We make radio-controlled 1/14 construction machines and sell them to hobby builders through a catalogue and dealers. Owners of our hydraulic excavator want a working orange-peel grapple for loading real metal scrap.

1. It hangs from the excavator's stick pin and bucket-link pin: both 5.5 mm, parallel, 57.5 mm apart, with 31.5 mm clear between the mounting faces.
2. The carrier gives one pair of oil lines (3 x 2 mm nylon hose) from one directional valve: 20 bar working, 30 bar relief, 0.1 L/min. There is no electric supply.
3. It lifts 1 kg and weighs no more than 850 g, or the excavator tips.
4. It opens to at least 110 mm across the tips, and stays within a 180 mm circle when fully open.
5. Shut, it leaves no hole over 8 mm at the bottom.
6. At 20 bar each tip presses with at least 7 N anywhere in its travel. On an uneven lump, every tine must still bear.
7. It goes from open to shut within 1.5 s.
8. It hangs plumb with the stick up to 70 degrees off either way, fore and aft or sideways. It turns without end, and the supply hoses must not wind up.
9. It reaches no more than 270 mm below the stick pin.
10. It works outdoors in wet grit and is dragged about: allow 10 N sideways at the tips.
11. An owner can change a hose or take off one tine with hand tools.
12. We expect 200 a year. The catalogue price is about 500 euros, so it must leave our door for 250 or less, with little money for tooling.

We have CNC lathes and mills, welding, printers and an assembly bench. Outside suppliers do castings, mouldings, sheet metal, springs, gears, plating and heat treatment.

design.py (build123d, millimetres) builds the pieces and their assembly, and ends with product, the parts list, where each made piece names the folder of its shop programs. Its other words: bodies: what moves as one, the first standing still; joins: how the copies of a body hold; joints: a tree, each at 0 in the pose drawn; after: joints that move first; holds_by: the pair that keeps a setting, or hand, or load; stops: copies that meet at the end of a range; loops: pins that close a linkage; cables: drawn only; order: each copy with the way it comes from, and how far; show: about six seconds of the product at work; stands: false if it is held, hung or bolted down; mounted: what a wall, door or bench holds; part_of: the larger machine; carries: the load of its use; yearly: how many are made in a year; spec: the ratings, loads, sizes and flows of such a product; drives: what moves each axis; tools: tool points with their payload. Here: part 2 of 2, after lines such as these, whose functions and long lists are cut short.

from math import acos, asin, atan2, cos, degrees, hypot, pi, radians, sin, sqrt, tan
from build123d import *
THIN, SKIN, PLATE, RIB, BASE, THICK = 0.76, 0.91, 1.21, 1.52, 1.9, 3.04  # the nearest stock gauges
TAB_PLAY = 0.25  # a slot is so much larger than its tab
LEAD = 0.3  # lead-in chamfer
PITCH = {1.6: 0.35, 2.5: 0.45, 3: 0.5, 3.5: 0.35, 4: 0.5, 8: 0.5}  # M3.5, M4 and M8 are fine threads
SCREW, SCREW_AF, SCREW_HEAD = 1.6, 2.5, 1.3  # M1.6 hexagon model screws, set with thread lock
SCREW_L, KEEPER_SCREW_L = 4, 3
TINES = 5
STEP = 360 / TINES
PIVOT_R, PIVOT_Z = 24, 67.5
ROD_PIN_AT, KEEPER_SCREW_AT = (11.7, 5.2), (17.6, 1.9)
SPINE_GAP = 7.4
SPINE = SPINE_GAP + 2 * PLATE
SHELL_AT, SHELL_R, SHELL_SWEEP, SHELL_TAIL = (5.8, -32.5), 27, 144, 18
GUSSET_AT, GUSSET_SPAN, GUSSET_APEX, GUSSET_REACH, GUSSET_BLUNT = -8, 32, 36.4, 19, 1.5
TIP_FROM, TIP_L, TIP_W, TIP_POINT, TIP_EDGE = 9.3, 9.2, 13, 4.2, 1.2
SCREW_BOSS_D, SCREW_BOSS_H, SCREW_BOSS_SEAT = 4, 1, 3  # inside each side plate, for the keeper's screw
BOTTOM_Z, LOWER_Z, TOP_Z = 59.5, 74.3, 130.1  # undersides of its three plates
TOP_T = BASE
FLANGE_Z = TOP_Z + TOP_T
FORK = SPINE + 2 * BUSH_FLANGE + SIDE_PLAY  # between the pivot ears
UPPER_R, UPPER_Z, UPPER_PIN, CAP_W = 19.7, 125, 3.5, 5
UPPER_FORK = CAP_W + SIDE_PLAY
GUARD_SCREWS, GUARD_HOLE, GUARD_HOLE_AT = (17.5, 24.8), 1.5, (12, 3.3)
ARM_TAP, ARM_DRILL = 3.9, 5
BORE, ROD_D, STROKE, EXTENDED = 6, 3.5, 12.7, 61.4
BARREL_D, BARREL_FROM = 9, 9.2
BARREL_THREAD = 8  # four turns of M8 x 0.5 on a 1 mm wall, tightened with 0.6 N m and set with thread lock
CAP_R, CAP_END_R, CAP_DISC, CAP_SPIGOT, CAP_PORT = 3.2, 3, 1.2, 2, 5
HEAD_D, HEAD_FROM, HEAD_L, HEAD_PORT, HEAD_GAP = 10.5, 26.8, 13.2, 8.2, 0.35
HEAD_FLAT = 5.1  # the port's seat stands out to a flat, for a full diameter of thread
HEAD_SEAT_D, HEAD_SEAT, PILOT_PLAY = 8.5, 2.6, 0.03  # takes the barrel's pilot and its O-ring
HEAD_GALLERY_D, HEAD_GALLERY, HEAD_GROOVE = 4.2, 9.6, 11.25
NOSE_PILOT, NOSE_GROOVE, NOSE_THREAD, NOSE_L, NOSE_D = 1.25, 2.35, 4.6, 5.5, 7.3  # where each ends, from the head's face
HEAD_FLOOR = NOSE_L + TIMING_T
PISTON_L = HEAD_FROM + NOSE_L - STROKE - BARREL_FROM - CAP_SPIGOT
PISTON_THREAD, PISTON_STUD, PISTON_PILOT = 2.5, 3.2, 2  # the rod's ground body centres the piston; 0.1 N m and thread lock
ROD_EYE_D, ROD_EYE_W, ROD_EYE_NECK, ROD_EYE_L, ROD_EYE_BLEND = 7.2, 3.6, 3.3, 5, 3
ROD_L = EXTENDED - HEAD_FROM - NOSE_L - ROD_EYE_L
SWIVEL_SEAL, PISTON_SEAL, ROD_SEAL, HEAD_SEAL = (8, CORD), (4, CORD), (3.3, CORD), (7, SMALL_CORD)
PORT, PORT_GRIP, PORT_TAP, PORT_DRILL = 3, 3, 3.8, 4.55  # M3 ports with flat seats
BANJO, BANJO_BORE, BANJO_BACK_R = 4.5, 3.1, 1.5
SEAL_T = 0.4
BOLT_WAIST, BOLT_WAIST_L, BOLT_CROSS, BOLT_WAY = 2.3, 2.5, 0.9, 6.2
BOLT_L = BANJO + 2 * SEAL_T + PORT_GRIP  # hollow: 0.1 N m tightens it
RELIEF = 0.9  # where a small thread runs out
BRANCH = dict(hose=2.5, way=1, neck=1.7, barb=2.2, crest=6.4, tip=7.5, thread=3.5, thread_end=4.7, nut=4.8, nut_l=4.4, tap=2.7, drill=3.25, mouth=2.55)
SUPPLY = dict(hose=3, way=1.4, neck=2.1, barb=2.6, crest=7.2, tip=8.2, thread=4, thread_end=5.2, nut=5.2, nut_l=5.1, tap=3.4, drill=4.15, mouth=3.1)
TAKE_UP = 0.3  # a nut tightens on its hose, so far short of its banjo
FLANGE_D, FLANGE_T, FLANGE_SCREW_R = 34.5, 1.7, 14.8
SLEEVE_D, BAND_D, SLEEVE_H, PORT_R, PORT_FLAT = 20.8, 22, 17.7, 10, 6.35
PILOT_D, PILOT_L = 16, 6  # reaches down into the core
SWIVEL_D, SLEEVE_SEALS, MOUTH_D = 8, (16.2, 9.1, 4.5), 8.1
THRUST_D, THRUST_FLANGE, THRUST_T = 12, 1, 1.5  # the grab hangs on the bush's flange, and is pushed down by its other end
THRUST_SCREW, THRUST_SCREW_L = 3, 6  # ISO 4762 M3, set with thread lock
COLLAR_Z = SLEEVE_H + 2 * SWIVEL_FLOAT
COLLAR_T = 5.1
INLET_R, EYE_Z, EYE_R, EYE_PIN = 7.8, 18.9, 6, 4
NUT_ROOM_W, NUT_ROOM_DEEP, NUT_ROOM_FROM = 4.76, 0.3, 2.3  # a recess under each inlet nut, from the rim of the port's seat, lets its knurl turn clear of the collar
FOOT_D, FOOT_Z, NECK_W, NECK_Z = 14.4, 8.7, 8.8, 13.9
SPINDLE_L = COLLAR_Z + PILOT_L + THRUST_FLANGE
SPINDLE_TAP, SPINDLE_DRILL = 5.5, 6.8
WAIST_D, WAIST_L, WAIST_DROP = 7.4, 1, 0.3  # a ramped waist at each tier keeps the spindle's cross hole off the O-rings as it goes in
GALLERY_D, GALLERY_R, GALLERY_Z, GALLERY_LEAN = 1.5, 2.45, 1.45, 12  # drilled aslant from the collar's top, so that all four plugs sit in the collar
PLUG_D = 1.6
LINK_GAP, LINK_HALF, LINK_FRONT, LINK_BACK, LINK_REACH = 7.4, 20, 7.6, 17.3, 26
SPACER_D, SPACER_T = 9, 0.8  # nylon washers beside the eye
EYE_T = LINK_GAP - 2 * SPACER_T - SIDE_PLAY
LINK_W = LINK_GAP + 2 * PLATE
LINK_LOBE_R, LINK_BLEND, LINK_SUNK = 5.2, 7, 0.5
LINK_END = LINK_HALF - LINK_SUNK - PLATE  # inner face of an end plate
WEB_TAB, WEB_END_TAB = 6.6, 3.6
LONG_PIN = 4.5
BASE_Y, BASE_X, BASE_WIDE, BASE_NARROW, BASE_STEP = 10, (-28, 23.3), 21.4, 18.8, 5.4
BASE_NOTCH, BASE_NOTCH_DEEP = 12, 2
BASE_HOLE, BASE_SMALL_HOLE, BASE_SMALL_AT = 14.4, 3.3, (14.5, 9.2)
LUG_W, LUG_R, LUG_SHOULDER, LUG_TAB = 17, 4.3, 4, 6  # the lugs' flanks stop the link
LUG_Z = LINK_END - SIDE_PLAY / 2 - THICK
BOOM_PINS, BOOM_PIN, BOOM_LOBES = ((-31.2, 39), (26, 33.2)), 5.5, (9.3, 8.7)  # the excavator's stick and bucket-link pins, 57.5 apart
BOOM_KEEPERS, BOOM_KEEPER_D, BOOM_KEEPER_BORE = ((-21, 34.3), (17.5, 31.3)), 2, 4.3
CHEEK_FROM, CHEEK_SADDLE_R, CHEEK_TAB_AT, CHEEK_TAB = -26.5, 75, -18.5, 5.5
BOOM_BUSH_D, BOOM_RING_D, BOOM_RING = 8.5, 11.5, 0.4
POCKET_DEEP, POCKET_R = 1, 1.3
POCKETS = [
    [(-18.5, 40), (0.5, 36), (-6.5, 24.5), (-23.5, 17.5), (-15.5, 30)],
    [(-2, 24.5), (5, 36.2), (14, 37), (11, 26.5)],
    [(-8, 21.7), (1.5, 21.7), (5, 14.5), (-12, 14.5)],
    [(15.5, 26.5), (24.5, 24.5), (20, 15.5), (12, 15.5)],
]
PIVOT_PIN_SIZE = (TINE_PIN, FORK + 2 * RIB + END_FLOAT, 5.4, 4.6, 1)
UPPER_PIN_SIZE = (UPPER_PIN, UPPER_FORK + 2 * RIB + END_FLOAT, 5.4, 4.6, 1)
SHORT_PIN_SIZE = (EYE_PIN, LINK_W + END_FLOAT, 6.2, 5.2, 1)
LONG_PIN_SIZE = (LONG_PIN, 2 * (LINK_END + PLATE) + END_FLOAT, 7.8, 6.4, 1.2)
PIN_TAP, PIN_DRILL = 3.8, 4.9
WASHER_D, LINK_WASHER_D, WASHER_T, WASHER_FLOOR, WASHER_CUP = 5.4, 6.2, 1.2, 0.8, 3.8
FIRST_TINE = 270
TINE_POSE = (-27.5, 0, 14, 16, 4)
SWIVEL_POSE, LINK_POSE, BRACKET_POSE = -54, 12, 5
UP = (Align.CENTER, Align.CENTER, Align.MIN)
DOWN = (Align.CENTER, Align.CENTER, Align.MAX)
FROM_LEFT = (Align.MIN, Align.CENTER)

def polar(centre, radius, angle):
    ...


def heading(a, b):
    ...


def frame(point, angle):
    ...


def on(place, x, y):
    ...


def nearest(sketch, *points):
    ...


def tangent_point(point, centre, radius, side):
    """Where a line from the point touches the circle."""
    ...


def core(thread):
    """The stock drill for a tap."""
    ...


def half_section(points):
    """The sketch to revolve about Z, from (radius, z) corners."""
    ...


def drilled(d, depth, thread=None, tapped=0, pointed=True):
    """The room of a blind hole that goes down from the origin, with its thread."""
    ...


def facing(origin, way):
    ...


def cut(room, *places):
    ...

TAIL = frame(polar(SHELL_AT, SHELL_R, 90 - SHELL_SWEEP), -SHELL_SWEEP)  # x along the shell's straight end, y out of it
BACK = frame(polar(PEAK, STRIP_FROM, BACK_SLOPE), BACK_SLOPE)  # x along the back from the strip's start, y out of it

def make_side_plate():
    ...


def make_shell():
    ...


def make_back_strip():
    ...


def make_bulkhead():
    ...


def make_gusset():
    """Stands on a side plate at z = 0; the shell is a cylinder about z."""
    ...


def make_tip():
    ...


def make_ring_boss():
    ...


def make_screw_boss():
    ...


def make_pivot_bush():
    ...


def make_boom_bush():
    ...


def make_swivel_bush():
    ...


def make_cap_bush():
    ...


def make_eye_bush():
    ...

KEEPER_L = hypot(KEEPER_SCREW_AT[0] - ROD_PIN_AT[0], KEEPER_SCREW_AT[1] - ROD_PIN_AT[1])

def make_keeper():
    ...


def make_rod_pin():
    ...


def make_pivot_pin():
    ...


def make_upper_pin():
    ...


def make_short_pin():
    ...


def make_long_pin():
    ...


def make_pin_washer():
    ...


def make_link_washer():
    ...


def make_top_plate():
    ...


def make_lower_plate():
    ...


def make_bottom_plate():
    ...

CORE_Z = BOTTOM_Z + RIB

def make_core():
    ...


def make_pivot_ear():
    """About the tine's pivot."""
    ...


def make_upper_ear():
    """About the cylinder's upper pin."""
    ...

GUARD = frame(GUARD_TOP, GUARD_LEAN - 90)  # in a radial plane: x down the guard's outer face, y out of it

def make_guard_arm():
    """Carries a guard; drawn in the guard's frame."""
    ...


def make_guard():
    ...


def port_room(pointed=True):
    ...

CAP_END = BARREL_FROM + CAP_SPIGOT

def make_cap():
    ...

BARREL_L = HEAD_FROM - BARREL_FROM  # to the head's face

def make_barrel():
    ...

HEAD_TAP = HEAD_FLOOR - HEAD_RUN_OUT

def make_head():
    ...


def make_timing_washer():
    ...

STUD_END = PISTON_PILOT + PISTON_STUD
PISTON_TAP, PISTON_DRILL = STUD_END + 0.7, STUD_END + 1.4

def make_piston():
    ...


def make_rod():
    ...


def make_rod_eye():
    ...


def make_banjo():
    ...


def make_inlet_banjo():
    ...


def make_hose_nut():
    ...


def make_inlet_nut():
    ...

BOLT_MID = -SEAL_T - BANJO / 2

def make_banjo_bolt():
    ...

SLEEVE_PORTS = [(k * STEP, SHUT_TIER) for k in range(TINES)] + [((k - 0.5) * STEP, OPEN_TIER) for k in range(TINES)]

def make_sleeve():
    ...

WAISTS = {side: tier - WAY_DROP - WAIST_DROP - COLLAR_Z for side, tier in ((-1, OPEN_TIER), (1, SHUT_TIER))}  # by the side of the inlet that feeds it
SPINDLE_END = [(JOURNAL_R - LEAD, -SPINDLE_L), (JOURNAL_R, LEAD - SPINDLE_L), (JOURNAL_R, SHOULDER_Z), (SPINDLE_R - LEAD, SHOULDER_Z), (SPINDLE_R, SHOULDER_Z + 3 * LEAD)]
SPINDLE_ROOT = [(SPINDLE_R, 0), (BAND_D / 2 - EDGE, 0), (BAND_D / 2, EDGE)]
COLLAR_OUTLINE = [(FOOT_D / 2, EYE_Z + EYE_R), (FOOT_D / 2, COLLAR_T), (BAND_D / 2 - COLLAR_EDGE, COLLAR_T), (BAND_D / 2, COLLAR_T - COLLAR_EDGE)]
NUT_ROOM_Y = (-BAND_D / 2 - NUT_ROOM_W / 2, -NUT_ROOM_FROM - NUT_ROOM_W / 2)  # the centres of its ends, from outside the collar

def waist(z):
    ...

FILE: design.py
def galleries(side):
    """From one inlet to its waist: the long gallery, the cross gallery and the outlet, each as mouth, way out, diameter and depth."""
    z, lean, past = WAISTS[side], radians(GALLERY_LEAN), 0.3
    x = lambda height: GALLERY_R + height * tan(lean)
    return [((side * x(COLLAR_T), 0, COLLAR_T), (side * sin(lean), 0, cos(lean)), GALLERY_D, (COLLAR_T - z + past) / cos(lean)),
            ((side * BAND_D / 2, 0, GALLERY_Z), (side, 0, 0), GALLERY_D, BAND_D / 2 - x(GALLERY_Z)),
            ((side * WAIST_D / 2, 0, z), (side, 0, 0), BOLT_CROSS, WAIST_D / 2 - x(z))]


def eye_profile():
    """The eye's outline across its pin, as (half width, z): from the crown, by the cheek and the neck, to the foot."""
    return [(0, EYE_Z + EYE_R), (EYE_R, EYE_Z), (NECK_W / 2, NECK_Z), (FOOT_D / 2 + 0.2, FOOT_Z)]


def make_eye():
    crown, cheek, neck, foot = eye_profile()
    with BuildPart() as eye:
        revolve(half_section([(0, -SPINDLE_L), *SPINDLE_END, *(p for z in WAISTS.values() for p in waist(z)), *SPINDLE_ROOT, *COLLAR_OUTLINE[::-1], (0, crown[1])]), Axis.Z)
        with Locations((0, 0, COLLAR_T)), GridLocations(EYE_T + FOOT_D, 0, 2, 1):
            Box(FOOT_D, BAND_D, crown[1], align=UP, mode=Mode.SUBTRACT)
        with BuildSketch(Plane.YZ):
            with BuildLine():
                RadiusArc(crown, cheek, EYE_R)
                ThreePointArc(cheek, neck, foot)
                Polyline(foot, (foot[0], crown[1] + 1), (0, crown[1] + 1), crown)
            make_face()
            mirror(about=Plane.YZ)
            with Locations((0, EYE_Z)):
                Circle(EYE_PIN / 2)
        extrude(amount=EYE_T, both=True, mode=Mode.SUBTRACT)
        with BuildSketch(Plane.XY.offset(COLLAR_T)), Locations(*((side * INLET_R, sum(NUT_ROOM_Y) / 2) for side in WAISTS)):
            SlotCenterToCenter(NUT_ROOM_Y[1] - NUT_ROOM_Y[0], NUT_ROOM_W, rotation=90)
        extrude(amount=-NUT_ROOM_DEEP, mode=Mode.SUBTRACT)
        cut(drilled(core(THRUST_SCREW), SPINDLE_DRILL, THRUST_SCREW, SPINDLE_TAP), facing((0, 0, -SPINDLE_L), (0, 0, -1)))
        for side in WAISTS:
            cut(port_room(pointed=False), (side * INLET_R, 0, COLLAR_T))
            for mouth, out, d, depth in galleries(side):
                cut(drilled(d, depth + LEAD), facing(mouth, out) * Pos(0, 0, LEAD))
    return eye.part


def make_thrust_washer():
    with BuildPart() as washer:
        Cylinder(THRUST_D / 2, THRUST_T, align=UP)
        chamfer(washer.edges().sort_by(Axis.Z)[-1], LEAD)
        Hole(THRUST_SCREW / 2 + 0.1)
    return washer.part


# ---------------------------------------------------------------- cross link and bracket

WEB_Y = (LINK_FRONT + LINK_SUNK, LINK_BACK - PLATE)


def make_link_cheek():
    """x toward the long pin, y along it."""
    with BuildPart() as cheek:
        with BuildSketch() as outline:
            Circle(LINK_LOBE_R)
            Rectangle(LINK_FRONT, 2 * LINK_LOBE_R, align=FROM_LEFT)
            with Locations((LINK_FRONT, 0)):
                Rectangle(LINK_BACK - LINK_FRONT, 2 * LINK_HALF, align=FROM_LEFT)
            fillet(nearest(outline, (LINK_FRONT, LINK_LOBE_R), (LINK_FRONT, -LINK_LOBE_R)), LINK_BLEND)
            fillet([v for v in outline.vertices() if abs(v.Y) > LINK_HALF - 1], LINK_SUNK)
            with Locations(*((x + PLATE / 2, 0) for x in WEB_Y)):
                Rectangle(PLATE + TAB_PLAY, WEB_TAB + TAB_PLAY, mode=Mode.SUBTRACT)
            Circle(EYE_PIN / 2, mode=Mode.SUBTRACT)
        extrude(amount=PLATE)
    return cheek.part


def make_link_web():
    with BuildPart() as web:
        with BuildSketch():
            Rectangle(LINK_GAP, 2 * LINK_END)
            Rectangle(LINK_W, WEB_TAB)
            Rectangle(WEB_END_TAB, 2 * (LINK_END + PLATE))
        extrude(amount=PLATE)
    return web.part


def make_link_end():
    with BuildPart() as end:
        with BuildSketch():
            with Locations((0, WEB_Y[0])):
                Rectangle(LINK_GAP, LINK_BACK - WEB_Y[0], align=(Align.CENTER, Align.MIN))
            with Locations((0, LINK_BACK)):
                Rectangle(LINK_W, LINK_REACH - LINK_BACK, align=(Align.CENTER, Align.MIN))
            with Locations((0, LINK_REACH)):
                Circle(LINK_W / 2)
                Circle(LONG_PIN / 2, mode=Mode.SUBTRACT)
            with Locations(*((0, y + PLATE / 2) for y in WEB_Y)):
                Rectangle(WEB_END_TAB + TAB_PLAY, PLATE + TAB_PLAY, mode=Mode.SUBTRACT)
        extrude(amount=PLATE)
    return end.part


LUG_SHOULDER_AT = (LUG_W / 2, BASE_Y - LUG_SHOULDER)


def make_lug():
    flank = tangent_point(LUG_SHOULDER_AT, (0, 0), LUG_R, -1)
    with BuildPart() as lug:
        with BuildSketch():
            with BuildLine():
                RadiusArc(flank, (0, -LUG_R), LUG_R)
                Polyline(flank, LUG_SHOULDER_AT, (LUG_W / 2, BASE_Y), (LUG_TAB / 2, BASE_Y), (LUG_TAB / 2, BASE_Y + BASE), (0, BASE_Y + BASE))
                mirror(about=Plane.YZ)
            make_face()
            Circle(LONG_PIN / 2, mode=Mode.SUBTRACT)
        extrude(amount=THICK)
    return lug.part


CHEEK_Z = BASE_NARROW - THICK  # inner face


def make_base():
    left, right = BASE_X
    with BuildPart() as base:
        with BuildSketch() as outline:
            with BuildLine():
                Polyline((left, 0), (left, BASE_WIDE), (BASE_STEP, BASE_WIDE), (BASE_STEP + BASE_WIDE - BASE_NARROW, BASE_NARROW), (right, BASE_NARROW),
                         (right, BASE_NOTCH), (right - BASE_NOTCH_DEEP, BASE_NOTCH - BASE_NOTCH_DEEP), (right - BASE_NOTCH_DEEP, 0))
                mirror(about=Plane.XZ)
            make_face()
            fillet(nearest(outline, (left, BASE_WIDE), (left, -BASE_WIDE)), 1)
            with Locations(((left + right) / 2, 0)):
                Circle(BASE_HOLE / 2, mode=Mode.SUBTRACT)
                with GridLocations(2 * BASE_SMALL_AT[0], 2 * BASE_SMALL_AT[1], 2, 2):
                    Circle(BASE_SMALL_HOLE / 2, mode=Mode.SUBTRACT)
            with GridLocations(0, 2 * LUG_Z + THICK, 1, 2):
                Rectangle(LUG_TAB + TAB_PLAY, THICK + TAB_PLAY, mode=Mode.SUBTRACT)
            with Locations((CHEEK_TAB_AT, 0)), GridLocations(0, 2 * CHEEK_Z + THICK, 1, 2):
                Rectangle(CHEEK_TAB + TAB_PLAY, THICK + TAB_PLAY, mode=Mode.SUBTRACT)
        extrude(amount=BASE)
    return base.part


def cheek_pockets():
    with BuildSketch(mode=Mode.PRIVATE) as pockets:
        for corners in POCKETS:
            Polygon(*corners, align=None)
        fillet(pockets.vertices(), POCKET_R)
    return pockets.sketch


def make_upper_cheek():
    """Its pocketed outer face is on top."""
    (far, near), (far_r, near_r), foot = BOOM_PINS, BOOM_LOBES, BASE_Y + BASE
    span = hypot(near[0] - far[0], near[1] - far[1])
    a, b = far_r + CHEEK_SADDLE_R, near_r + CHEEK_SADDLE_R
    saddle = polar(far, a, heading(far, near) + degrees(acos((a * a + span * span - b * b) / (2 * a * span))))
    far_top, near_top = polar(far, far_r, heading(far, saddle)), polar(near, near_r, heading(near, saddle))
    far_side, near_side = tangent_point((CHEEK_FROM, foot), far, far_r, -1), tangent_point((BASE_X[1], foot), near, near_r, 1)
    pockets = cheek_pockets()
    with BuildPart() as cheek:
        with BuildSketch():
            with BuildLine():
                Polyline(near_side, (BASE_X[1], foot), (CHEEK_FROM, foot), far_side)
                RadiusArc(far_side, far_top, far_r)
                RadiusArc(far_top, near_top, -CHEEK_SADDLE_R)
                RadiusArc(near_top, near_side, near_r)
            make_face()
            with Locations((CHEEK_TAB_AT, foot)):
                Rectangle(CHEEK_TAB, 2 * BASE)
            with Locations(*BOOM_PINS):
                Circle(BOOM_BUSH_D / 2, mode=Mode.SUBTRACT)
        extrude(amount=THICK, dir=(0, 0, 1))
        with BuildSketch(Plane.XY.offset(THICK)):
            add(pockets)
        extrude(amount=POCKET_DEEP, dir=(0, 0, -1), mode=Mode.SUBTRACT)
        with Locations(*(Pos(*at) * Rot(180, 0, 0) for at in BOOM_KEEPERS)):  # for the screws that keep the carrier's pins
            CounterBoreHole(BOOM_KEEPER_D / 2, BOOM_KEEPER_BORE / 2, THICK / 2)
    return cheek.part


def make_lower_cheek():
    upper = make_upper_cheek()
    with BuildPart() as cheek:
        add(mirror(upper, about=Plane.XY, mode=Mode.PRIVATE))
    return cheek.part


# ---------------------------------------------------------------- bought

def make_model_screw(length):
    with BuildPart() as screw:
        with BuildSketch():
            RegularPolygon(SCREW_AF / 2, 6, major_radius=False)
        extrude(amount=SCREW_HEAD)
        Cylinder(SCREW / 2, length, align=DOWN)
    return screw.part


def make_cap_screw(d, length, head_d, key):
    with BuildPart() as screw:
        Cylinder(head_d / 2, d, align=UP)
        chamfer(screw.edges().sort_by(Axis.Z)[-1], d / 12)
        Cylinder(d / 2, length, align=DOWN)
        with BuildSketch(Plane.XY.offset(d)):
            RegularPolygon(key / 2, 6, major_radius=False)
        extrude(amount=-d / 2, mode=Mode.SUBTRACT)
    return screw.part


def make_o_ring(bore, cord):
    with BuildPart() as ring:
        Torus((bore + cord) / 2, cord / 2)
    return ring.part


def make_washer(bore, d, thickness):
    with BuildPart() as washer:
        Cylinder(d / 2, thickness, align=UP)
        Hole(bore / 2)
    return washer.part


def make_plug():
    with BuildPart() as ball:
        Sphere(PLUG_D / 2)
    return ball.part


# ---------------------------------------------------------------- where everything stands

SIDES = (1, -1)
RADIAL = Rot(90, 0, 0)  # a plate in a radial plane: x outward, y up
FLIP = Rot(180, 0, 0)
LEVER = hypot(*ROD_PIN_AT)
ANCHOR = (UPPER_R - PIVOT_R, UPPER_Z - PIVOT_Z)  # the upper pin, seen from the pivot


def tine_angle(length):
    """How far a tine is open at this distance between the cylinder's pins."""
    far = hypot(*ANCHOR)
    return heading((0, 0), ANCHOR) - heading((0, 0), ROD_PIN_AT) - degrees(acos((far**2 + LEVER**2 - length**2) / (2 * far * LEVER)))


def cylinder_pose(angle):
    """The cylinder's length and its lean from upright."""
    x, y = on(Rot(0, 0, angle), *ROD_PIN_AT)
    return hypot(x - ANCHOR[0], y - ANCHOR[1]), heading(ANCHOR, (x, y)) + 90


def faces_of(place, gap):
    """The two places on either side of a gap, each with its z pointing outward."""
    return [place * Pos(0, 0, gap / 2), place * FLIP * Pos(0, 0, gap / 2)]


def pair(place, gap, thickness):
    """The places of two like plates with a gap between them."""
    return [place * Pos(0, 0, gap / 2), place * Pos(0, 0, -gap / 2 - thickness)]


def seat(place, origin, out, nipple):
    """A port's seat: z out of the port, x the way that its hose leaves."""
    return place * Plane(origin=origin, x_dir=nipple, z_dir=out).location


STATIONS = [Rot(0, 0, FIRST_TINE + k * STEP) for k in range(TINES)]
BETWEEN = [s * Rot(0, 0, STEP / 2) * RADIAL * GUARD for s in STATIONS]
GUARDS = [b * Pos(0, -THIN) * Rot(-90, 0, 0) for b in BETWEEN]
PIVOTS = [s * Pos(PIVOT_R, 0, PIVOT_Z) * RADIAL for s in STATIONS]
UPPERS = [s * Pos(UPPER_R, 0, UPPER_Z) * RADIAL for s in STATIONS]
TINE_AT = [p * Rot(0, 0, a) for p, a in zip(PIVOTS, TINE_POSE)]
KEEPERS = [t * frame(ROD_PIN_AT, heading(ROD_PIN_AT, KEEPER_SCREW_AT)) * FLIP * Pos(0, 0, SPINE / 2) for t in TINE_AT]
LENGTHS, LEANS = zip(*(cylinder_pose(a) for a in TINE_POSE))
CYLINDERS = [u * Rot(0, 0, lean) * RADIAL for u, lean in zip(UPPERS, LEANS)]  # z down its axis, x outward
RODS = [c * Pos(0, 0, length - ROD_EYE_L - ROD_L) for c, length in zip(CYLINDERS, LENGTHS)]
HEADS = [c * Pos(0, 0, HEAD_FROM) for c in CYLINDERS]
SLEEVE = STATIONS[0] * Pos(0, 0, FLANGE_Z)
EYE = Pos(0, 0, FLANGE_Z + COLLAR_Z) * Rot(0, 0, SWIVEL_POSE)
LINK = EYE * Pos(0, 0, EYE_Z) * Rot(LINK_POSE, 0, 0)
BRACKET = LINK * Pos(0, LINK_REACH, 0) * Rot(0, 0, BRACKET_POSE)
SHORT_AXIS, LONG_AXIS = LINK * Rot(0, 90, 0), LINK * Pos(0, LINK_REACH, 0) * FLIP
PIN_ENDS = [p * FLIP * Pos(0, 0, size[1] / 2) for places, size in ((PIVOTS, PIVOT_PIN_SIZE), (UPPERS, UPPER_PIN_SIZE)) for p in places]
LINK_PIN_ENDS = [SHORT_AXIS * Pos(0, 0, SHORT_PIN_SIZE[1] / 2), LONG_AXIS * Pos(0, 0, LONG_PIN_SIZE[1] / 2)]
PLUGS = [EYE * facing(mouth, out) * Pos(0, 0, -PLUG_D / 2 - 0.1) for side in SIDES for mouth, out, *_ in galleries(side)[:2]]

OUTLETS = [seat(SLEEVE * Rot(0, 0, angle), (PORT_R, 0, z), (1, 0, 0), (0, 1, 0)) for angle, z in SLEEVE_PORTS]
CAP_PORTS = [seat(c, (CAP_R, 0, CAP_PORT), (1, 0, 0), (0, 0, -1)) for c in CYLINDERS]
HEAD_PORTS = [seat(h, (HEAD_FLAT, 0, HEAD_PORT), (1, 0, 0), (0, 0, -1)) for h in HEADS]
INLETS = [seat(EYE, (side * INLET_R, 0, COLLAR_T), (0, 0, 1), (0, -1, 0)) for side in SIDES]
BRANCH_PORTS = OUTLETS + CAP_PORTS + HEAD_PORTS
PORTS = BRANCH_PORTS + INLETS
NIPPLE = Pos(0, 0, SEAL_T + BANJO / 2) * Rot(0, 90, 0)
NUT = NIPPLE * Pos(0, 0, BANJO / 2 + TAKE_UP)

if __name__ == "__main__":
    base, lug, upper_cheek, lower_cheek, boom_bush = make_base(), make_lug(), make_upper_cheek(), make_lower_cheek(), make_boom_bush()
    link_cheek, link_web, link_end = make_link_cheek(), make_link_web(), make_link_end()
    pivot_ear, upper_ear, guard_arm, guard = make_pivot_ear(), make_upper_ear(), make_guard_arm(), make_guard()
    side_plate, shell, back_strip, bulkhead, gusset, tip = make_side_plate(), make_shell(), make_back_strip(), make_bulkhead(), make_gusset(), make_tip()
    ring_boss, pivot_bush, keeper, rod_pin = make_ring_boss(), make_pivot_bush(), make_keeper(), make_rod_pin()
    pivot_pin, upper_pin, pin_washer, link_washer = make_pivot_pin(), make_upper_pin(), make_pin_washer(), make_link_washer()
    cap, barrel, head, piston, rod, rod_eye = make_cap(), make_barrel(), make_head(), make_piston(), make_rod(), make_rod_eye()
    cap_bush, eye_bush, timing_washer, screw_boss = make_cap_bush(), make_eye_bush(), make_timing_washer(), make_screw_boss()
    branch_banjo, inlet_banjo, branch_nut, inlet_nut, banjo_bolt = make_banjo(), make_inlet_banjo(), make_hose_nut(), make_inlet_nut(), make_banjo_bolt()
    screw, keeper_screw, flange_screw = make_model_screw(SCREW_L), make_model_screw(KEEPER_SCREW_L), make_cap_screw(SCREW, SCREW_L, 3, 1.5)
    sealing_washer, spacer, plug = make_washer(BANJO_BORE, BANJO, SEAL_T), make_washer(EYE_PIN + 0.3, SPACER_D, SPACER_T), make_plug()
    swivel_seal, piston_seal, rod_seal, head_seal = (make_o_ring(*size) for size in (SWIVEL_SEAL, PISTON_SEAL, ROD_SEAL, HEAD_SEAL))
    assembly = Compound(children=[
        BRACKET * Pos(0, BASE_Y + BASE, 0) * RADIAL * base,  # Bracket base-1
        BRACKET * Pos(0, 0, CHEEK_Z) * upper_cheek,  # Upper cheek-1
        BRACKET * Pos(0, 0, -CHEEK_Z) * lower_cheek,  # Lower cheek-1
        *[p * lug for p in pair(BRACKET, 2 * LUG_Z, THICK)],  # Lug
        *[p * FLIP * boom_bush for at in BOOM_PINS for p in faces_of(BRACKET * Pos(*at), 2 * BASE_NARROW)],  # Boom bush
        *[p * link_cheek for p in pair(LINK * Plane.YZ.location, LINK_GAP, PLATE)],  # Link cheek
        *[LINK * Pos(0, y + PLATE, 0) * RADIAL * link_web for y in WEB_Y],  # Link web
        *[p * link_end for p in pair(LINK, 2 * LINK_END, PLATE)],  # Link end
        SHORT_AXIS * Pos(0, 0, -SHORT_PIN_SIZE[1] / 2) * make_short_pin(),  # Short pin-1
        LONG_AXIS * Pos(0, 0, -LONG_PIN_SIZE[1] / 2) * Rot(0, 0, 90) * make_long_pin(),  # Long pin-1
        *[p * link_washer for p in LINK_PIN_ENDS],  # Link washer
        *[p * spacer for p in faces_of(SHORT_AXIS, LINK_GAP - 2 * SPACER_T)],  # Eye spacer
        EYE * make_eye(),  # Eye-1
        *[p * plug for p in PLUGS],  # Gallery plug
        EYE * Pos(0, 0, -SPINDLE_L) * FLIP * make_thrust_washer(),  # Thrust washer-1
        EYE * Pos(0, 0, -SPINDLE_L - THRUST_T) * FLIP * make_cap_screw(THRUST_SCREW, THRUST_SCREW_L, 5.5, 2.5),  # Thrust screw-1
        SLEEVE * make_sleeve(),  # Distributor-1
        *[SLEEVE * Pos(0, 0, z) * swivel_seal for z in SLEEVE_SEALS],  # Swivel O-ring
        SLEEVE * Pos(0, 0, -PILOT_L) * make_swivel_bush(),  # Swivel bush-1
        *[s * Pos(FLANGE_SCREW_R, 0, FLANGE_Z + FLANGE_T) * flange_screw for s in STATIONS],  # Flange screw
        STATIONS[0] * Pos(0, 0, TOP_Z) * make_top_plate(),  # Top plate-1
        STATIONS[0] * Pos(0, 0, LOWER_Z) * make_lower_plate(),  # Lower plate-1
        STATIONS[0] * Pos(0, 0, BOTTOM_Z) * make_bottom_plate(),  # Bottom plate-1
        STATIONS[0] * Pos(0, 0, CORE_Z) * make_core(),  # Core-1
        *[p * pivot_ear for at in PIVOTS for p in pair(at, FORK, RIB)],  # Pivot ear
        *[p * upper_ear for at in UPPERS for p in pair(at, UPPER_FORK, RIB)],  # Upper ear
        *[b * Pos(0, 0, -THICK / 2) * guard_arm for b in BETWEEN],  # Guard arm
        *[g * guard for g in GUARDS],  # Guard
        *[g * Pos(x, 0, THIN) * screw for g in GUARDS for x in GUARD_SCREWS],  # Guard screw
        *[p * FLIP * Pos(0, 0, -PIVOT_PIN_SIZE[1] / 2) * Rot(0, 0, 90) * pivot_pin for p in PIVOTS],  # Pivot pin
        *[p * FLIP * Pos(0, 0, -UPPER_PIN_SIZE[1] / 2) * upper_pin for p in UPPERS],  # Upper pin
        *[p * pin_washer for p in PIN_ENDS],  # Pin washer
        *[p * Pos(0, 0, WASHER_FLOOR) * screw for p in PIN_ENDS + LINK_PIN_ENDS],  # Pin screw
        *[p * side_plate for t in TINE_AT for p in pair(t, SPINE_GAP, PLATE)],  # Side plate
        *[t * shell for t in TINE_AT],  # Shell
        *[t * BACK * back_strip for t in TINE_AT],  # Back strip
        *[t * BACK * Plane(origin=(0, -SKIN, 0), x_dir=(0, -1, 0), z_dir=(1, 0, 0)).location * bulkhead for t in TINE_AT],  # Bulkhead
        *[p * gusset for t in TINE_AT for p in faces_of(t * frame(SHELL_AT, GUSSET_AT), SPINE)],  # Gusset
        *[t * TAIL * Pos(TIP_FROM, 0) * Rot(-90, 0, 0) * tip for t in TINE_AT],  # Tip
        *[p * ring_boss for t in TINE_AT for p in faces_of(t * Pos(*ROD_PIN_AT), SPINE_GAP)],  # Ring boss
        *[p * screw_boss for t in TINE_AT for p in faces_of(t * Pos(*KEEPER_SCREW_AT), SPINE_GAP)],  # Screw boss
        *[p * FLIP * pivot_bush for t in TINE_AT for p in faces_of(t, SPINE)],  # Pivot bush
        *[k * keeper for k in KEEPERS],  # Keeper
        *[k * rod_pin for k in KEEPERS],  # Rod pin
        *[k * Pos(KEEPER_L, 0, THIN) * keeper_screw for k in KEEPERS],  # Keeper screw
        *[c * cap for c in CYLINDERS],  # Cylinder cap
        *[u * Pos(0, 0, -CAP_W / 2) * cap_bush for u in UPPERS],  # Cap bush
        *[c * Pos(0, 0, BARREL_FROM) * barrel for c in CYLINDERS],  # Barrel
        *[h * head for h in HEADS],  # Cylinder head
        *[h * Pos(0, 0, NOSE_L) * timing_washer for h in HEADS],  # Timing washer
        *[h * Pos(0, 0, (NOSE_PILOT + NOSE_GROOVE) / 2) * head_seal for h in HEADS],  # Head O-ring
        *[h * Pos(0, 0, HEAD_GROOVE) * rod_seal for h in HEADS],  # Rod O-ring
        *[r * rod for r in RODS],  # Rod
        *[r * Pos(0, 0, -PISTON_L) * piston for r in RODS],  # Piston
        *[r * Pos(0, 0, -PISTON_L / 2) * piston_seal for r in RODS],  # Piston O-ring
        *[r * Pos(0, 0, ROD_L + ROD_EYE_L) * rod_eye for r in RODS],  # Rod eye
        *[t * Pos(*ROD_PIN_AT, -ROD_EYE_W / 2) * eye_bush for t in TINE_AT],  # Eye bush
        *[p * NIPPLE * branch_banjo for p in BRANCH_PORTS],  # Banjo
        *[p * NUT * branch_nut for p in BRANCH_PORTS],  # Hose nut
        *[p * NIPPLE * inlet_banjo for p in INLETS],  # Inlet banjo
        *[p * NUT * inlet_nut for p in INLETS],  # Inlet nut
        *[p * Pos(0, 0, z) * sealing_washer for p in PORTS for z in (0, SEAL_T + BANJO)],  # Sealing washer
        *[p * Pos(0, 0, BANJO + 2 * SEAL_T) * Rot(0, 0, 50) * banjo_bolt for p in PORTS],  # Banjo bolt
    ])


# ---------------------------------------------------------------- the product

PRESSURE, RELIEF_PRESSURE, PAYLOAD = 20, 30, 1  # bar, bar, kg

PUSH = PRESSURE / 10 * pi * BORE**2 / 4  # N from each cylinder
TINE_SHUT, TINE_OPEN = tine_angle(EXTENDED), tine_angle(EXTENDED - STROKE)
NOSE = on(TAIL, TIP_FROM + TIP_L, 0)
TIPS_MEET = -degrees(acos((TIP_POINT / 2 / tan(radians(STEP / 2)) - PIVOT_R) / hypot(*NOSE))) - heading((0, 0), NOSE)  # the five noses close into a ring
WIDE = 29
LINK_STOP = 10.7  # the link's front web lies on the collar's rim
LINK_CORNER = (LINK_W / 2, LINK_REACH - LINK_BACK)
BRACKET_STOP = heading((0, 0), LINK_CORNER) + heading((0, 0), LUG_SHOULDER_AT) + degrees(asin(LUG_R / hypot(*LUG_SHOULDER_AT)) - asin(LUG_R / hypot(*LINK_CORNER)))
SWAY = [round(BRACKET_POSE + side * BRACKET_STOP, 1) for side in (-1, 1)]
SWING = [round(a - LINK_POSE, 1) for a in (LINK_STOP, 180 - LINK_STOP)]
NUMBERS = range(1, TINES + 1)
BLASTED, BRIGHT, POLISHED, BLACK = "#7c8083 blasted stainless steel", "stainless steel", "polished stainless steel", "black anodised"
STAINLESS, TURNING_STAINLESS, STEEL = "stainless steel 304", "stainless steel 303", "steel C45"
ALUMINIUM, BRASS, BRONZE = "aluminium 6061-T6", "brass C360", "phosphor bronze"


def at(place, x=0, y=0, z=0):
    return list((place * Pos(x, y, z)).position)


def way(place, x=0, y=0, z=1):
    return list(((place * Pos(x, y, z)).position - place.position).normalized())


def step(place, x, y, z):
    return [round(v, 3) for v in (place * Pos(x, y, z)).position - place.position]


def copies(name, *numbers):
    return [f"{name}-{n}" for n in numbers]


def two(name, n):
    return copies(name, 2 * n - 1, 2 * n)


def thread(male, d, start, end):
    return {"male": male, "d": d, "pitch": PITCH[d], "from": list(start), "to": list(end)}


def along_z(male, d, start, end, x=0, y=0):
    return thread(male, d, (x, y, start), (x, y, end))


def made(name, material, finish, *threads):
    piece = {"folder": name.lower().replace(" ", "_"), "material": material, "finish": finish}
    return {name: piece | ({"threads": list(threads)} if threads else {})}


def model_screw(length):
    return {"bought": f"hexagon model screw M{SCREW}x{length}, {SCREW_AF} across flats", "material": "stainless steel", "finish": BRIGHT,
            "threads": [along_z(True, SCREW, 0, -length)]}


def o_ring(bore, cord):
    return {"bought": f"ORING {bore}x{cord}", "material": "rubber NBR", "finish": "black rubber"}


def fitting(n):
    """The copies of one hose end, from the port outward, and its nut."""
    inlet = n - len(BRANCH_PORTS)
    body, nut = (f"Inlet banjo-{inlet}", f"Inlet nut-{inlet}") if inlet > 0 else (f"Banjo-{n}", f"Hose nut-{n}")
    return [f"Sealing washer-{2 * n - 1}", body, f"Sealing washer-{2 * n}", f"Banjo bolt-{n}", nut]


def put(names, place, travel, *direction):
    return {"put": [names] if isinstance(names, str) else names, "from": way(place, *direction), "travel": travel}


def first(name):
    return {"put": [name]}


def pinned(pin, washer, screw, end, grip):
    return [put(pin, end, grip + 3, 0, 0, -1), put(washer, end, 4), put(screw, end, SCREW_L + 2)]


def tine_steps(n):
    t, (left, right), (left_boss, right_boss) = TINE_AT[n - 1], two("Side plate", n), two("Screw boss", n)
    return [first(left), put(left_boss, t, 4, 0, 0, -1), put(f"Bulkhead-{n}", t, 12, 0, 0, -1),
            {"group": f"side {n}", "steps": [first(right), put(right_boss, t, 4)]},
            put(f"@side {n}", t, 12, 0, 0, -1), put(f"Back strip-{n}", t * BACK, 65, 0, 1, 0),
            put(f"Shell-{n}", t, 50, -0.95, -0.3, 0), put(f"Tip-{n}", t * TAIL, 12, 1, 1, 0),
            *(put(g, t, 25, 0, 0, side) for g, side in zip(two("Gusset", n), SIDES))]


def bush_steps(n):
    t = TINE_AT[n - 1]
    return [put(b, t, 4, 0, 0, side) for b, side in zip(two("Pivot bush", n), SIDES)]


def boss_steps(n):
    t = TINE_AT[n - 1]
    return [{"put": [b], "path": [step(t, 0, 0, -1.5 * side), step(t, 0, 15, 0)]} for b, side in zip(two("Ring boss", n), SIDES)]


def cylinder_steps(n):
    c = CYLINDERS[n - 1]
    return [{"group": f"ram {n}", "steps": [
                first(f"Rod-{n}"), put(f"Rod eye-{n}", c, 5), put(f"Eye bush-{n}", c, 5, 0, 1, 0),
                {"group": f"head {n}", "steps": [first(f"Cylinder head-{n}"), put(f"Rod O-ring-{n}", c, 6), put(f"Timing washer-{n}", c, 9, 0, 0, -1)]},
                {"group": f"piston {n}", "steps": [first(f"Piston-{n}"), put(f"Piston O-ring-{n}", c, 8, 0, 0, -1)]},
                put(f"@head {n}", c, 38, 0, 0, -1), put(f"@piston {n}", c, 25, 0, 0, -1)]},
            {"group": f"cylinder {n}", "steps": [first(f"Barrel-{n}"), put(f"Cylinder cap-{n}", c, 4, 0, 0, -1), put(f"Cap bush-{n}", c, 6, 0, 1, 0),
                                                 put(f"Head O-ring-{n}", c, 8), put(f"@ram {n}", c, 30)]}]


def station_steps(n):
    k = n - 1
    return [{"group": f"tine {n}", "steps": tine_steps(n) + boss_steps(n) + bush_steps(n)}, put(f"@tine {n}", PIVOTS[k], 30, 1, 0, 0),
            *pinned(f"Pivot pin-{n}", f"Pin washer-{n}", f"Pin screw-{n}", PIN_ENDS[k], PIVOT_PIN_SIZE[1]),
            *cylinder_steps(n), put(f"@cylinder {n}", CYLINDERS[k], 30, 1, 0, -0.25),
            *pinned(f"Upper pin-{n}", f"Pin washer-{n + TINES}", f"Pin screw-{n + TINES}", PIN_ENDS[k + TINES], UPPER_PIN_SIZE[1]),
            {"group": f"rod pin {n}", "steps": [first(f"Rod pin-{n}"), put(f"Keeper-{n}", KEEPERS[k], 3)]},
            put(f"@rod pin {n}", KEEPERS[k], 12), put(f"Keeper screw-{n}", KEEPERS[k], KEEPER_SCREW_L + 2)]


def fitting_steps(n):
    *stack, nut = fitting(n)
    return [*(put(c, PORTS[n - 1], 9) for c in stack), put(nut, PORTS[n - 1], 6, 1, 0, 0)]


def tine_welds(n):
    plates, shell = two("Side plate", n), f"Shell-{n}"
    return [*([p, other, "weld"] for p in plates for other in (f"Bulkhead-{n}", f"Back strip-{n}", shell, f"Tip-{n}")), [f"Tip-{n}", shell, "weld"],
            *([g, other, "weld"] for g, p in zip(two("Gusset", n), plates) for other in (p, shell))]


def hose_end(body, port, size, leaving):
    return [body, at(port * NUT, 0, 0, size["nut_l"] - 0.4), way(port * NUT, 0, 0, leaving)]


def hose(size, *through):
    return {"d": size["hose"], "finish": "black plastic", "through": list(through)}


def route(body, place, points):
    return [[body, at(place, *point), way(place, *direction)] for point, direction in points]


def branch_hoses(n):
    """The short hose that shuts tine n, and the long one that opens it."""
    k, barrel = n - 1, f"barrel {n}"
    runs = ((OUTLETS[(k - 1) % TINES], SHUT_HOSE, CAP_PORTS[k]), (OUTLETS[TINES + k], OPEN_HOSE, HEAD_PORTS[k]))
    return [hose(BRANCH, hose_end("tower", outlet, BRANCH, 1), *route("tower", STATIONS[k], points), hose_end(barrel, port, BRANCH, -1)) for outlet, points, port in runs]


def tine_range(n):
    return [round(a - TINE_POSE[n - 1], 2) for a in (TINE_SHUT, TINE_OPEN)]


def tine_joints(n):
    """Shut together and empty, the tines stop on one another's tips, 1.3 mm before the end of the stroke. One that finds no load runs on to that end.
    A barrel only rocks 3 degrees with its tine."""
    k = n - 1
    return [{"name": f"tine {n}", "type": "hinge", "on": "tower", "moves": f"tine {n}", "at": at(PIVOTS[k]), "axis": way(PIVOTS[k]),
             "range": tine_range(n)},
            {"name": f"barrel {n}", "type": "hinge", "on": "tower", "moves": f"barrel {n}", "at": at(UPPERS[k]), "axis": way(UPPERS[k])},
            {"name": f"rod {n}", "type": "slide", "on": f"barrel {n}", "moves": f"rod {n}", "at": at(HEADS[k]), "axis": way(CYLINDERS[k]),
             "range": [round(length - LENGTHS[k], 2) for length in (EXTENDED - STROKE, EXTENDED)]}]


def oil(start, end):
    return {"of": "hydraulic oil", "bar": PRESSURE, "in": start, "out": end, "bore": 0.8}


def mouth(port):
    return at(port * NIPPLE, 0, 0, BRANCH["thread_end"])


def swivel_flows():
    return [oil(mouth(inlet), mouth(OUTLETS[k])) for inlet, k in zip(INLETS, (0, TINES))]


def cylinder_flows(n):
    k = n - 1
    return [oil(mouth(CAP_PORTS[k]), at(CYLINDERS[k], 0, 0, CAP_END + 1)), oil(mouth(HEAD_PORTS[k]), at(HEADS[k], -(ROD_D + HEAD_GALLERY_D) / 4, 0, HEAD_FLOOR + 1))]


def hanging(swing, sway, swivel):
    return {"swing": swing, "sway": sway, "swivel": swivel}


def all_tines(angle):
    return {f"rod {n}": round(cylinder_pose(angle)[0] - length, 2) for n, length in zip(NUMBERS, LENGTHS)}


# Way points and directions of the hoses: the branch hoses in their tine's frame, the supply hoses in the eye's
SHUT_HOSE = [((19.5, -5, 143), (0.6, 0.45, -0.65))]
OPEN_HOSE = [((23, 6.5, 136.5), (0.7, 0.4, -0.6)), ((31, 7, 120), (0.3, -0.2, -1))]
SUPPLY_HOSES = [[((6, -62, 2.5), (0, -1, -0.1)), ((8, -122, -4), (0.05, -1, -0.15))], [((-4.5, -62, 2), (0.15, -1, -0.1)), ((6, -122, -3), (0.2, -1, -0.1))]]

product = {
    "name": "Five-tine hydraulic scrap grapple, 1/14",
    "yearly": 200,
    "part_of": "1/14 hydraulic excavator",
    "stands": False,
    "mounted": ["Upper cheek-1", "Lower cheek-1"],
    "pieces": {
        # The weldments are bead blasted as wholes; their pieces each list that finish
        **{k: v for name in ("Bracket base", "Upper cheek", "Lower cheek", "Lug", "Boom bush", "Link cheek", "Link web", "Link end", "Lower plate", "Bottom plate",
                             "Core", "Pivot ear", "Upper ear", "Guard", "Side plate", "Shell", "Back strip", "Bulkhead", "Gusset", "Tip", "Ring boss")
           for k, v in made(name, STAINLESS, BLASTED).items()},
        **made("Top plate", STAINLESS, BLASTED, *(along_z(False, SCREW, TOP_T, 0, *polar((0, 0), FLANGE_SCREW_R, k * STEP)) for k in range(TINES))),
        **made("Guard arm", STAINLESS, BLASTED, *(thread(False, SCREW, (x, -THIN, THICK / 2), (x, -THIN - ARM_TAP, THICK / 2)) for x in GUARD_SCREWS)),
        **made("Screw boss", STAINLESS, BLASTED, along_z(False, SCREW, PLATE, -SCREW_BOSS_H)),
        **made("Keeper", STAINLESS, BRIGHT), **made("Rod pin", STAINLESS, BRIGHT), **made("Pivot bush", BRONZE, "bronze"),
        **{k: v for name, size in (("Short pin", SHORT_PIN_SIZE), ("Long pin", LONG_PIN_SIZE), ("Pivot pin", PIVOT_PIN_SIZE), ("Upper pin", UPPER_PIN_SIZE))
           for k, v in made(name, TURNING_STAINLESS, BRIGHT, along_z(False, SCREW, size[1], size[1] - PIN_TAP)).items()},
        **made("Link washer", TURNING_STAINLESS, BRIGHT), **made("Pin washer", TURNING_STAINLESS, BRIGHT),
        **made("Eye", STEEL, "black zinc", along_z(False, THRUST_SCREW, -SPINDLE_L, SPINDLE_TAP - SPINDLE_L),
               *(along_z(False, PORT, COLLAR_T, COLLAR_T - PORT_TAP, side * INLET_R) for side in SIDES)),
        **made("Distributor", ALUMINIUM, BLACK,
               *(thread(False, PORT, (*polar((0, 0), PORT_R, a), z), (*polar((0, 0), PORT_R - PORT_TAP, a), z)) for a, z in SLEEVE_PORTS)),
        **made("Thrust washer", TURNING_STAINLESS, BRIGHT), **made("Timing washer", BRASS, "brass"),
        **made("Swivel bush", BRONZE, "bronze"), **made("Cap bush", BRONZE, "bronze"), **made("Eye bush", BRONZE, "bronze"),
        **made("Cylinder cap", STAINLESS, BRIGHT, thread(False, PORT, (CAP_R, 0, CAP_PORT), (CAP_R - PORT_TAP, 0, CAP_PORT))),
        **made("Barrel", STAINLESS, BRIGHT, along_z(True, BARREL_THREAD, BARREL_L + NOSE_GROOVE, BARREL_L + NOSE_THREAD)),
        **made("Cylinder head", ALUMINIUM, BLACK, along_z(False, BARREL_THREAD, HEAD_SEAT, HEAD_TAP),
               thread(False, PORT, (HEAD_FLAT, 0, HEAD_PORT), (HEAD_GALLERY_D / 2, 0, HEAD_PORT))),
        **made("Rod", STAINLESS, POLISHED, along_z(True, PISTON_THREAD, -PISTON_PILOT - RELIEF, -STUD_END)), **made("Rod eye", STAINLESS, POLISHED),
        **made("Piston", BRASS, "brass", along_z(False, PISTON_THREAD, PISTON_L - PISTON_PILOT, PISTON_L - PISTON_TAP)),
        **{k: v for body, nut, size in (("Banjo", "Hose nut", BRANCH), ("Inlet banjo", "Inlet nut", SUPPLY))
           for k, v in (made(body, BRASS, "nickel", along_z(True, size["thread"], BANJO / 2 + RELIEF, size["thread_end"]))
                        | made(nut, BRASS, "brass", along_z(False, size["thread"], 0, size["tap"]))).items()},
        **made("Banjo bolt", TURNING_STAINLESS, BRIGHT, along_z(True, PORT, BOLT_MID - BOLT_WAIST_L / 2, -BOLT_L)),
        "Guard screw": model_screw(SCREW_L), "Pin screw": model_screw(SCREW_L), "Keeper screw": model_screw(KEEPER_SCREW_L),
        "Flange screw": {"bought": f"ISO4762 M{SCREW}x{SCREW_L}", "finish": "blackened steel"},
        "Thrust screw": {"bought": f"ISO4762 M{THRUST_SCREW}x{THRUST_SCREW_L}"},
        "Eye spacer": {"bought": f"NYLON M{EYE_PIN}", "finish": "black plastic"},
        "Gallery plug": {"bought": f"BALL {PLUG_D}", "finish": "blackened steel"},
        "Swivel O-ring": o_ring(*SWIVEL_SEAL), "Piston O-ring": o_ring(*PISTON_SEAL), "Rod O-ring": o_ring(*ROD_SEAL), "Head O-ring": o_ring(*HEAD_SEAL),
        "Sealing washer": {"bought": f"PA6 sealing washer M{PORT}, {BANJO} x {SEAL_T}", "material": "PA6", "finish": "grey plastic"},
    },
    # The headed pins and the eye's spacers float, and are counted with their forks
    "bodies": {
        "bracket": ["Bracket base-1", "Upper cheek-1", "Lower cheek-1", *two("Lug", 1), *copies("Boom bush", 1, 2, 3, 4)],
        "link": [*two("Link cheek", 1), *two("Link web", 1), *two("Link end", 1), "Short pin-1", "Long pin-1",
                 *two("Link washer", 1), *two("Eye spacer", 1), *two("Pin screw", TINES + 1)],
        "eye": ["Eye-1", *copies("Gallery plug", 1, 2, 3, 4), "Thrust washer-1", "Thrust screw-1",
                *fitting(len(PORTS) - 1), *fitting(len(PORTS))],
        "tower": ["Distributor-1", *copies("Swivel O-ring", 1, 2, 3), "Swivel bush-1", "Top plate-1", "Lower plate-1", "Bottom plate-1", "Core-1",
                  *(f"{name}-{n}" for n in NUMBERS for name in ("Flange screw", "Guard arm", "Guard", "Pivot pin", "Upper pin")),
                  *(c for n in NUMBERS for name in ("Pivot ear", "Upper ear", "Guard screw", "Pin washer", "Pin screw") for c in two(name, n)),
                  *(c for n in range(1, len(OUTLETS) + 1) for c in fitting(n))],
        **{f"tine {n}": [*(f"{name}-{n}" for name in ("Shell", "Back strip", "Bulkhead", "Tip", "Keeper", "Rod pin", "Keeper screw")),
                         *(c for name in ("Side plate", "Gusset", "Ring boss", "Screw boss", "Pivot bush") for c in two(name, n))] for n in NUMBERS},
        **{f"barrel {n}": [*(f"{name}-{n}" for name in ("Barrel", "Cylinder cap", "Cap bush", "Cylinder head", "Timing washer", "Head O-ring", "Rod O-ring")),
                           *fitting(2 * TINES + n), *fitting(3 * TINES + n)] for n in NUMBERS},
        **{f"rod {n}": [f"{name}-{n}" for name in ("Rod", "Piston", "Piston O-ring", "Rod eye", "Eye bush")] for n in NUMBERS},
    },
    # All welds are small laser welds without filler. Ring bosses are welded on an aligning pin; boom bushes are reamed in line afterwards.
    "joins": [
        *([c, "Bracket base-1", "weld"] for c in ("Upper cheek-1", "Lower cheek-1", *two("Lug", 1))),
        *([b, cheek, "weld"] for n in (1, 2) for b, cheek in zip(two("Boom bush", n), ("Upper cheek-1", "Lower cheek-1"))),
        *([c, other, "weld"] for c in two("Link cheek", 1) for other in two("Link web", 1) + two("Link end", 1)),
        *([p, "Eye-1", "press"] for p in copies("Gallery plug", 1, 2, 3, 4)), ["Swivel bush-1", "Distributor-1", "press"],
        *([c, "Core-1", "weld"] for c in ("Top plate-1", "Lower plate-1", "Bottom plate-1", *copies("Guard arm", *NUMBERS))),
        *([c, other, "weld"] for n in NUMBERS for c in two("Pivot ear", n) for other in ("Lower plate-1", "Bottom plate-1")),
        *([c, other, "weld"] for n in NUMBERS for c in two("Upper ear", n) for other in ("Top plate-1", "Core-1")),
        *(j for n in NUMBERS for j in tine_welds(n)),
        *([c, p, how] for n in NUMBERS for name, how in (("Ring boss", "weld"), ("Screw boss", "weld"), ("Pivot bush", "press"))
          for c, p in zip(two(name, n), two("Side plate", n))),
        *([f"{bush}-{n}", f"{eye}-{n}", "press"] for n in NUMBERS for bush, eye in (("Cap bush", "Cylinder cap"), ("Eye bush", "Rod eye"))),
        *([f"Rod pin-{n}", f"Keeper-{n}", "weld"] for n in NUMBERS),
        *([f"Rod eye-{n}", f"Rod-{n}", "weld"] for n in NUMBERS),
        *([f"Cylinder cap-{n}", f"Barrel-{n}", "weld"] for n in NUMBERS),  # oil tight
    ],
    # Nothing drives or holds sway, swing and swivel: the grab's weight hangs it plumb, and only its seals brake the swivel.
    # Sway has its whole range when the link hangs; with the link folded against the distributor it has 75 degrees each way.
    "joints": [
        {"name": "sway", "type": "hinge", "on": "bracket", "moves": "link", "at": at(BRACKET), "axis": way(BRACKET),
         "range": SWAY, "after": {"swing": 90 - LINK_POSE}, "holds_by": "load"},
        {"name": "swing", "type": "hinge", "on": "link", "moves": "eye", "at": at(LINK), "axis": way(LINK, -1, 0, 0),
         "range": SWING, "holds_by": "load"},
        {"name": "swivel", "type": "hinge", "on": "eye", "moves": "tower", "at": at(EYE), "axis": [0, 0, 1]},
        *(j for n in NUMBERS for j in tine_joints(n)),
    ],
    "stops": [*({"joint": "sway", "at": end, "between": ["Lug-1", cheek]} for end, cheek in zip(SWAY, ("Link cheek-2", "Link cheek-1"))),
              *({"joint": "swing", "at": end, "between": ["Link web-1", "Eye-1"]} for end in SWING),
              *({"joint": f"tine {n}", "at": end, "between": [f"Piston-{n}", f"{stop}-{n}"]}
                for n in NUMBERS for end, stop in zip(tine_range(n), ("Timing washer", "Cylinder cap")))],
    "loops": [{"between": [f"rod {n}", f"tine {n}"], "at": at(t, *ROD_PIN_AT), "axis": way(t)} for n, t in zip(NUMBERS, TINE_AT)],
    # A 6 mm bore at 20 bar gives 10 N at a tip; the carrier's relief valve opens at 30 bar, and its centred valve holds the load.
    # The cylinders share their oil, so each moves as its load lets it, and opens with two thirds of this force; they are listed singly
    "drives": [{"joint": f"rod {n}", "by": [f"Barrel-{n}", f"Piston-{n}"], "rated": int(PUSH), "peak": int(PUSH * RELIEF_PRESSURE / PRESSURE), "speed": 10} for n in NUMBERS],
    # The grab carries 1 kg in all. It lies in the shells, and is shared out to the five tips
    "tools": [{"on": f"Tip-{n}", "at": at(t * TAIL, TIP_FROM + TIP_L), "payload_kg": PAYLOAD / TINES} for n, t in zip(NUMBERS, TINE_AT)],
    "carries": [{"on": copies("Shell", *NUMBERS), "newtons": 10 * PAYLOAD}],
    # No electrics: the supply is oil at 20 bar and 0.1 L/min from the carrier's pump and directional valve, by two 3 x 2 PA12 hoses.
    # Shut: inlet 1, upper ring groove, five 2.5 x 1.5 hoses, cap ports. Open: inlet 2, lower ring groove, five hoses, head ports.
    # The supply hoses run on up the boom, with slack for sway and swing; only their first 120 mm are drawn
    "cables": [
        *(hose(SUPPLY, hose_end("eye", port, SUPPLY, 1), *route("eye", EYE, points)) for port, points in zip(INLETS, SUPPLY_HOSES)),
        *(h for n in NUMBERS for h in branch_hoses(n)),
    ],
    # Each weldment is reamed before its bushes and pins go in, and each hose is pushed through its nut and, warmed, over its barb before the nut is tightened.
    "order": [
        first("Bottom plate-1"), *(put(copies("Pivot ear", *range(side, 2 * TINES + 1, 2)), SLEEVE, 20) for side in (1, 2)),
        put("Lower plate-1", SLEEVE, 5), put("Core-1", SLEEVE, 20),
        *(put(f"Guard arm-{n}", s * Rot(0, 0, STEP / 2), 15, 1, 0, 0) for n, s in zip(NUMBERS, STATIONS)),
        put("Top plate-1", SLEEVE, 5), *({"put": two("Upper ear", n), "path": [[0, 0, -2 * TOP_T], step(s, 25, 0, 0)]} for n, s in zip(NUMBERS, STATIONS)),
        {"group": "spindle", "steps": [first("Eye-1"), *(put(f"Gallery plug-{n}", p, 4) for n, p in enumerate(PLUGS, 1))]},
        {"group": "swivel", "steps": [first("Distributor-1"), put("Swivel bush-1", EYE, 10, 0, 0, -1),
                                      *(put(r, EYE, 16) for r in copies("Swivel O-ring", 3, 2, 1)), put("@spindle", EYE, 28),
                                      put("Thrust washer-1", EYE, 8, 0, 0, -1), put("Thrust screw-1", EYE, 12, 0, 0, -1)]},
        put("@swivel", EYE, 15), put(copies("Flange screw", *NUMBERS), EYE, 8),
        *(s for n in NUMBERS for s in station_steps(n)),
        *(s for n in range(1, len(PORTS) + 1) for s in fitting_steps(n)),
        *(s for n, g in zip(NUMBERS, GUARDS) for s in (put(f"Guard-{n}", g, 15), put(two("Guard screw", n), g, 6))),
        {"group": "link", "steps": [first("Link end-1"), put(two("Link web", 1), LINK, 5, 0, 0, -1), put("Link end-2", LINK, 5, 0, 0, -1),
                                    *(put(c, LINK, 5, side, 0, 0) for c, side in zip(two("Link cheek", 1), SIDES))]},
        put("@link", LINK, 20, 0, 1, 0), put(two("Eye spacer", 1), LINK, 15, 0, -1, 0),
        *pinned("Short pin-1", "Link washer-1", f"Pin screw-{2 * TINES + 1}", LINK_PIN_ENDS[0], SHORT_PIN_SIZE[1]),
        {"group": "bracket", "steps": [first("Bracket base-1"), put(two("Lug", 1), BRACKET, 5, 0, -1, 0), put(["Upper cheek-1", "Lower cheek-1"], BRACKET, 5, 0, 1, 0),
                                       put(copies("Boom bush", 1, 3), BRACKET, 5), put(copies("Boom bush", 2, 4), BRACKET, 5, 0, 0, -1)]},
        put("@bracket", BRACKET, 15, 0, 1, 0), *pinned("Long pin-1", "Link washer-2", f"Pin screw-{2 * TINES + 2}", LINK_PIN_ENDS[1], LONG_PIN_SIZE[1]),
    ],
    "show": [
        {"move": all_tines(WIDE) | hanging(8, 0, 0), "seconds": 1.4},
        {"move": all_tines(TIPS_MEET + 0.1) | hanging(8, 0, 0), "seconds": 1.4},
        {"move": hanging(22, 25, STEP), "seconds": 1.2},
        {"move": hanging(8, 0, 2 * STEP), "seconds": 1.2},
        {"move": all_tines(WIDE) | hanging(8, 0, 2 * STEP), "seconds": 1.3},
    ],
    "spec": {
        "grams": 700,
        "loads": [{"in": "Barrel-1", "bar": RELIEF_PRESSURE}],
        "flows": [*swivel_flows(), *(f for n in NUMBERS for f in cylinder_flows(n))],
    },
}
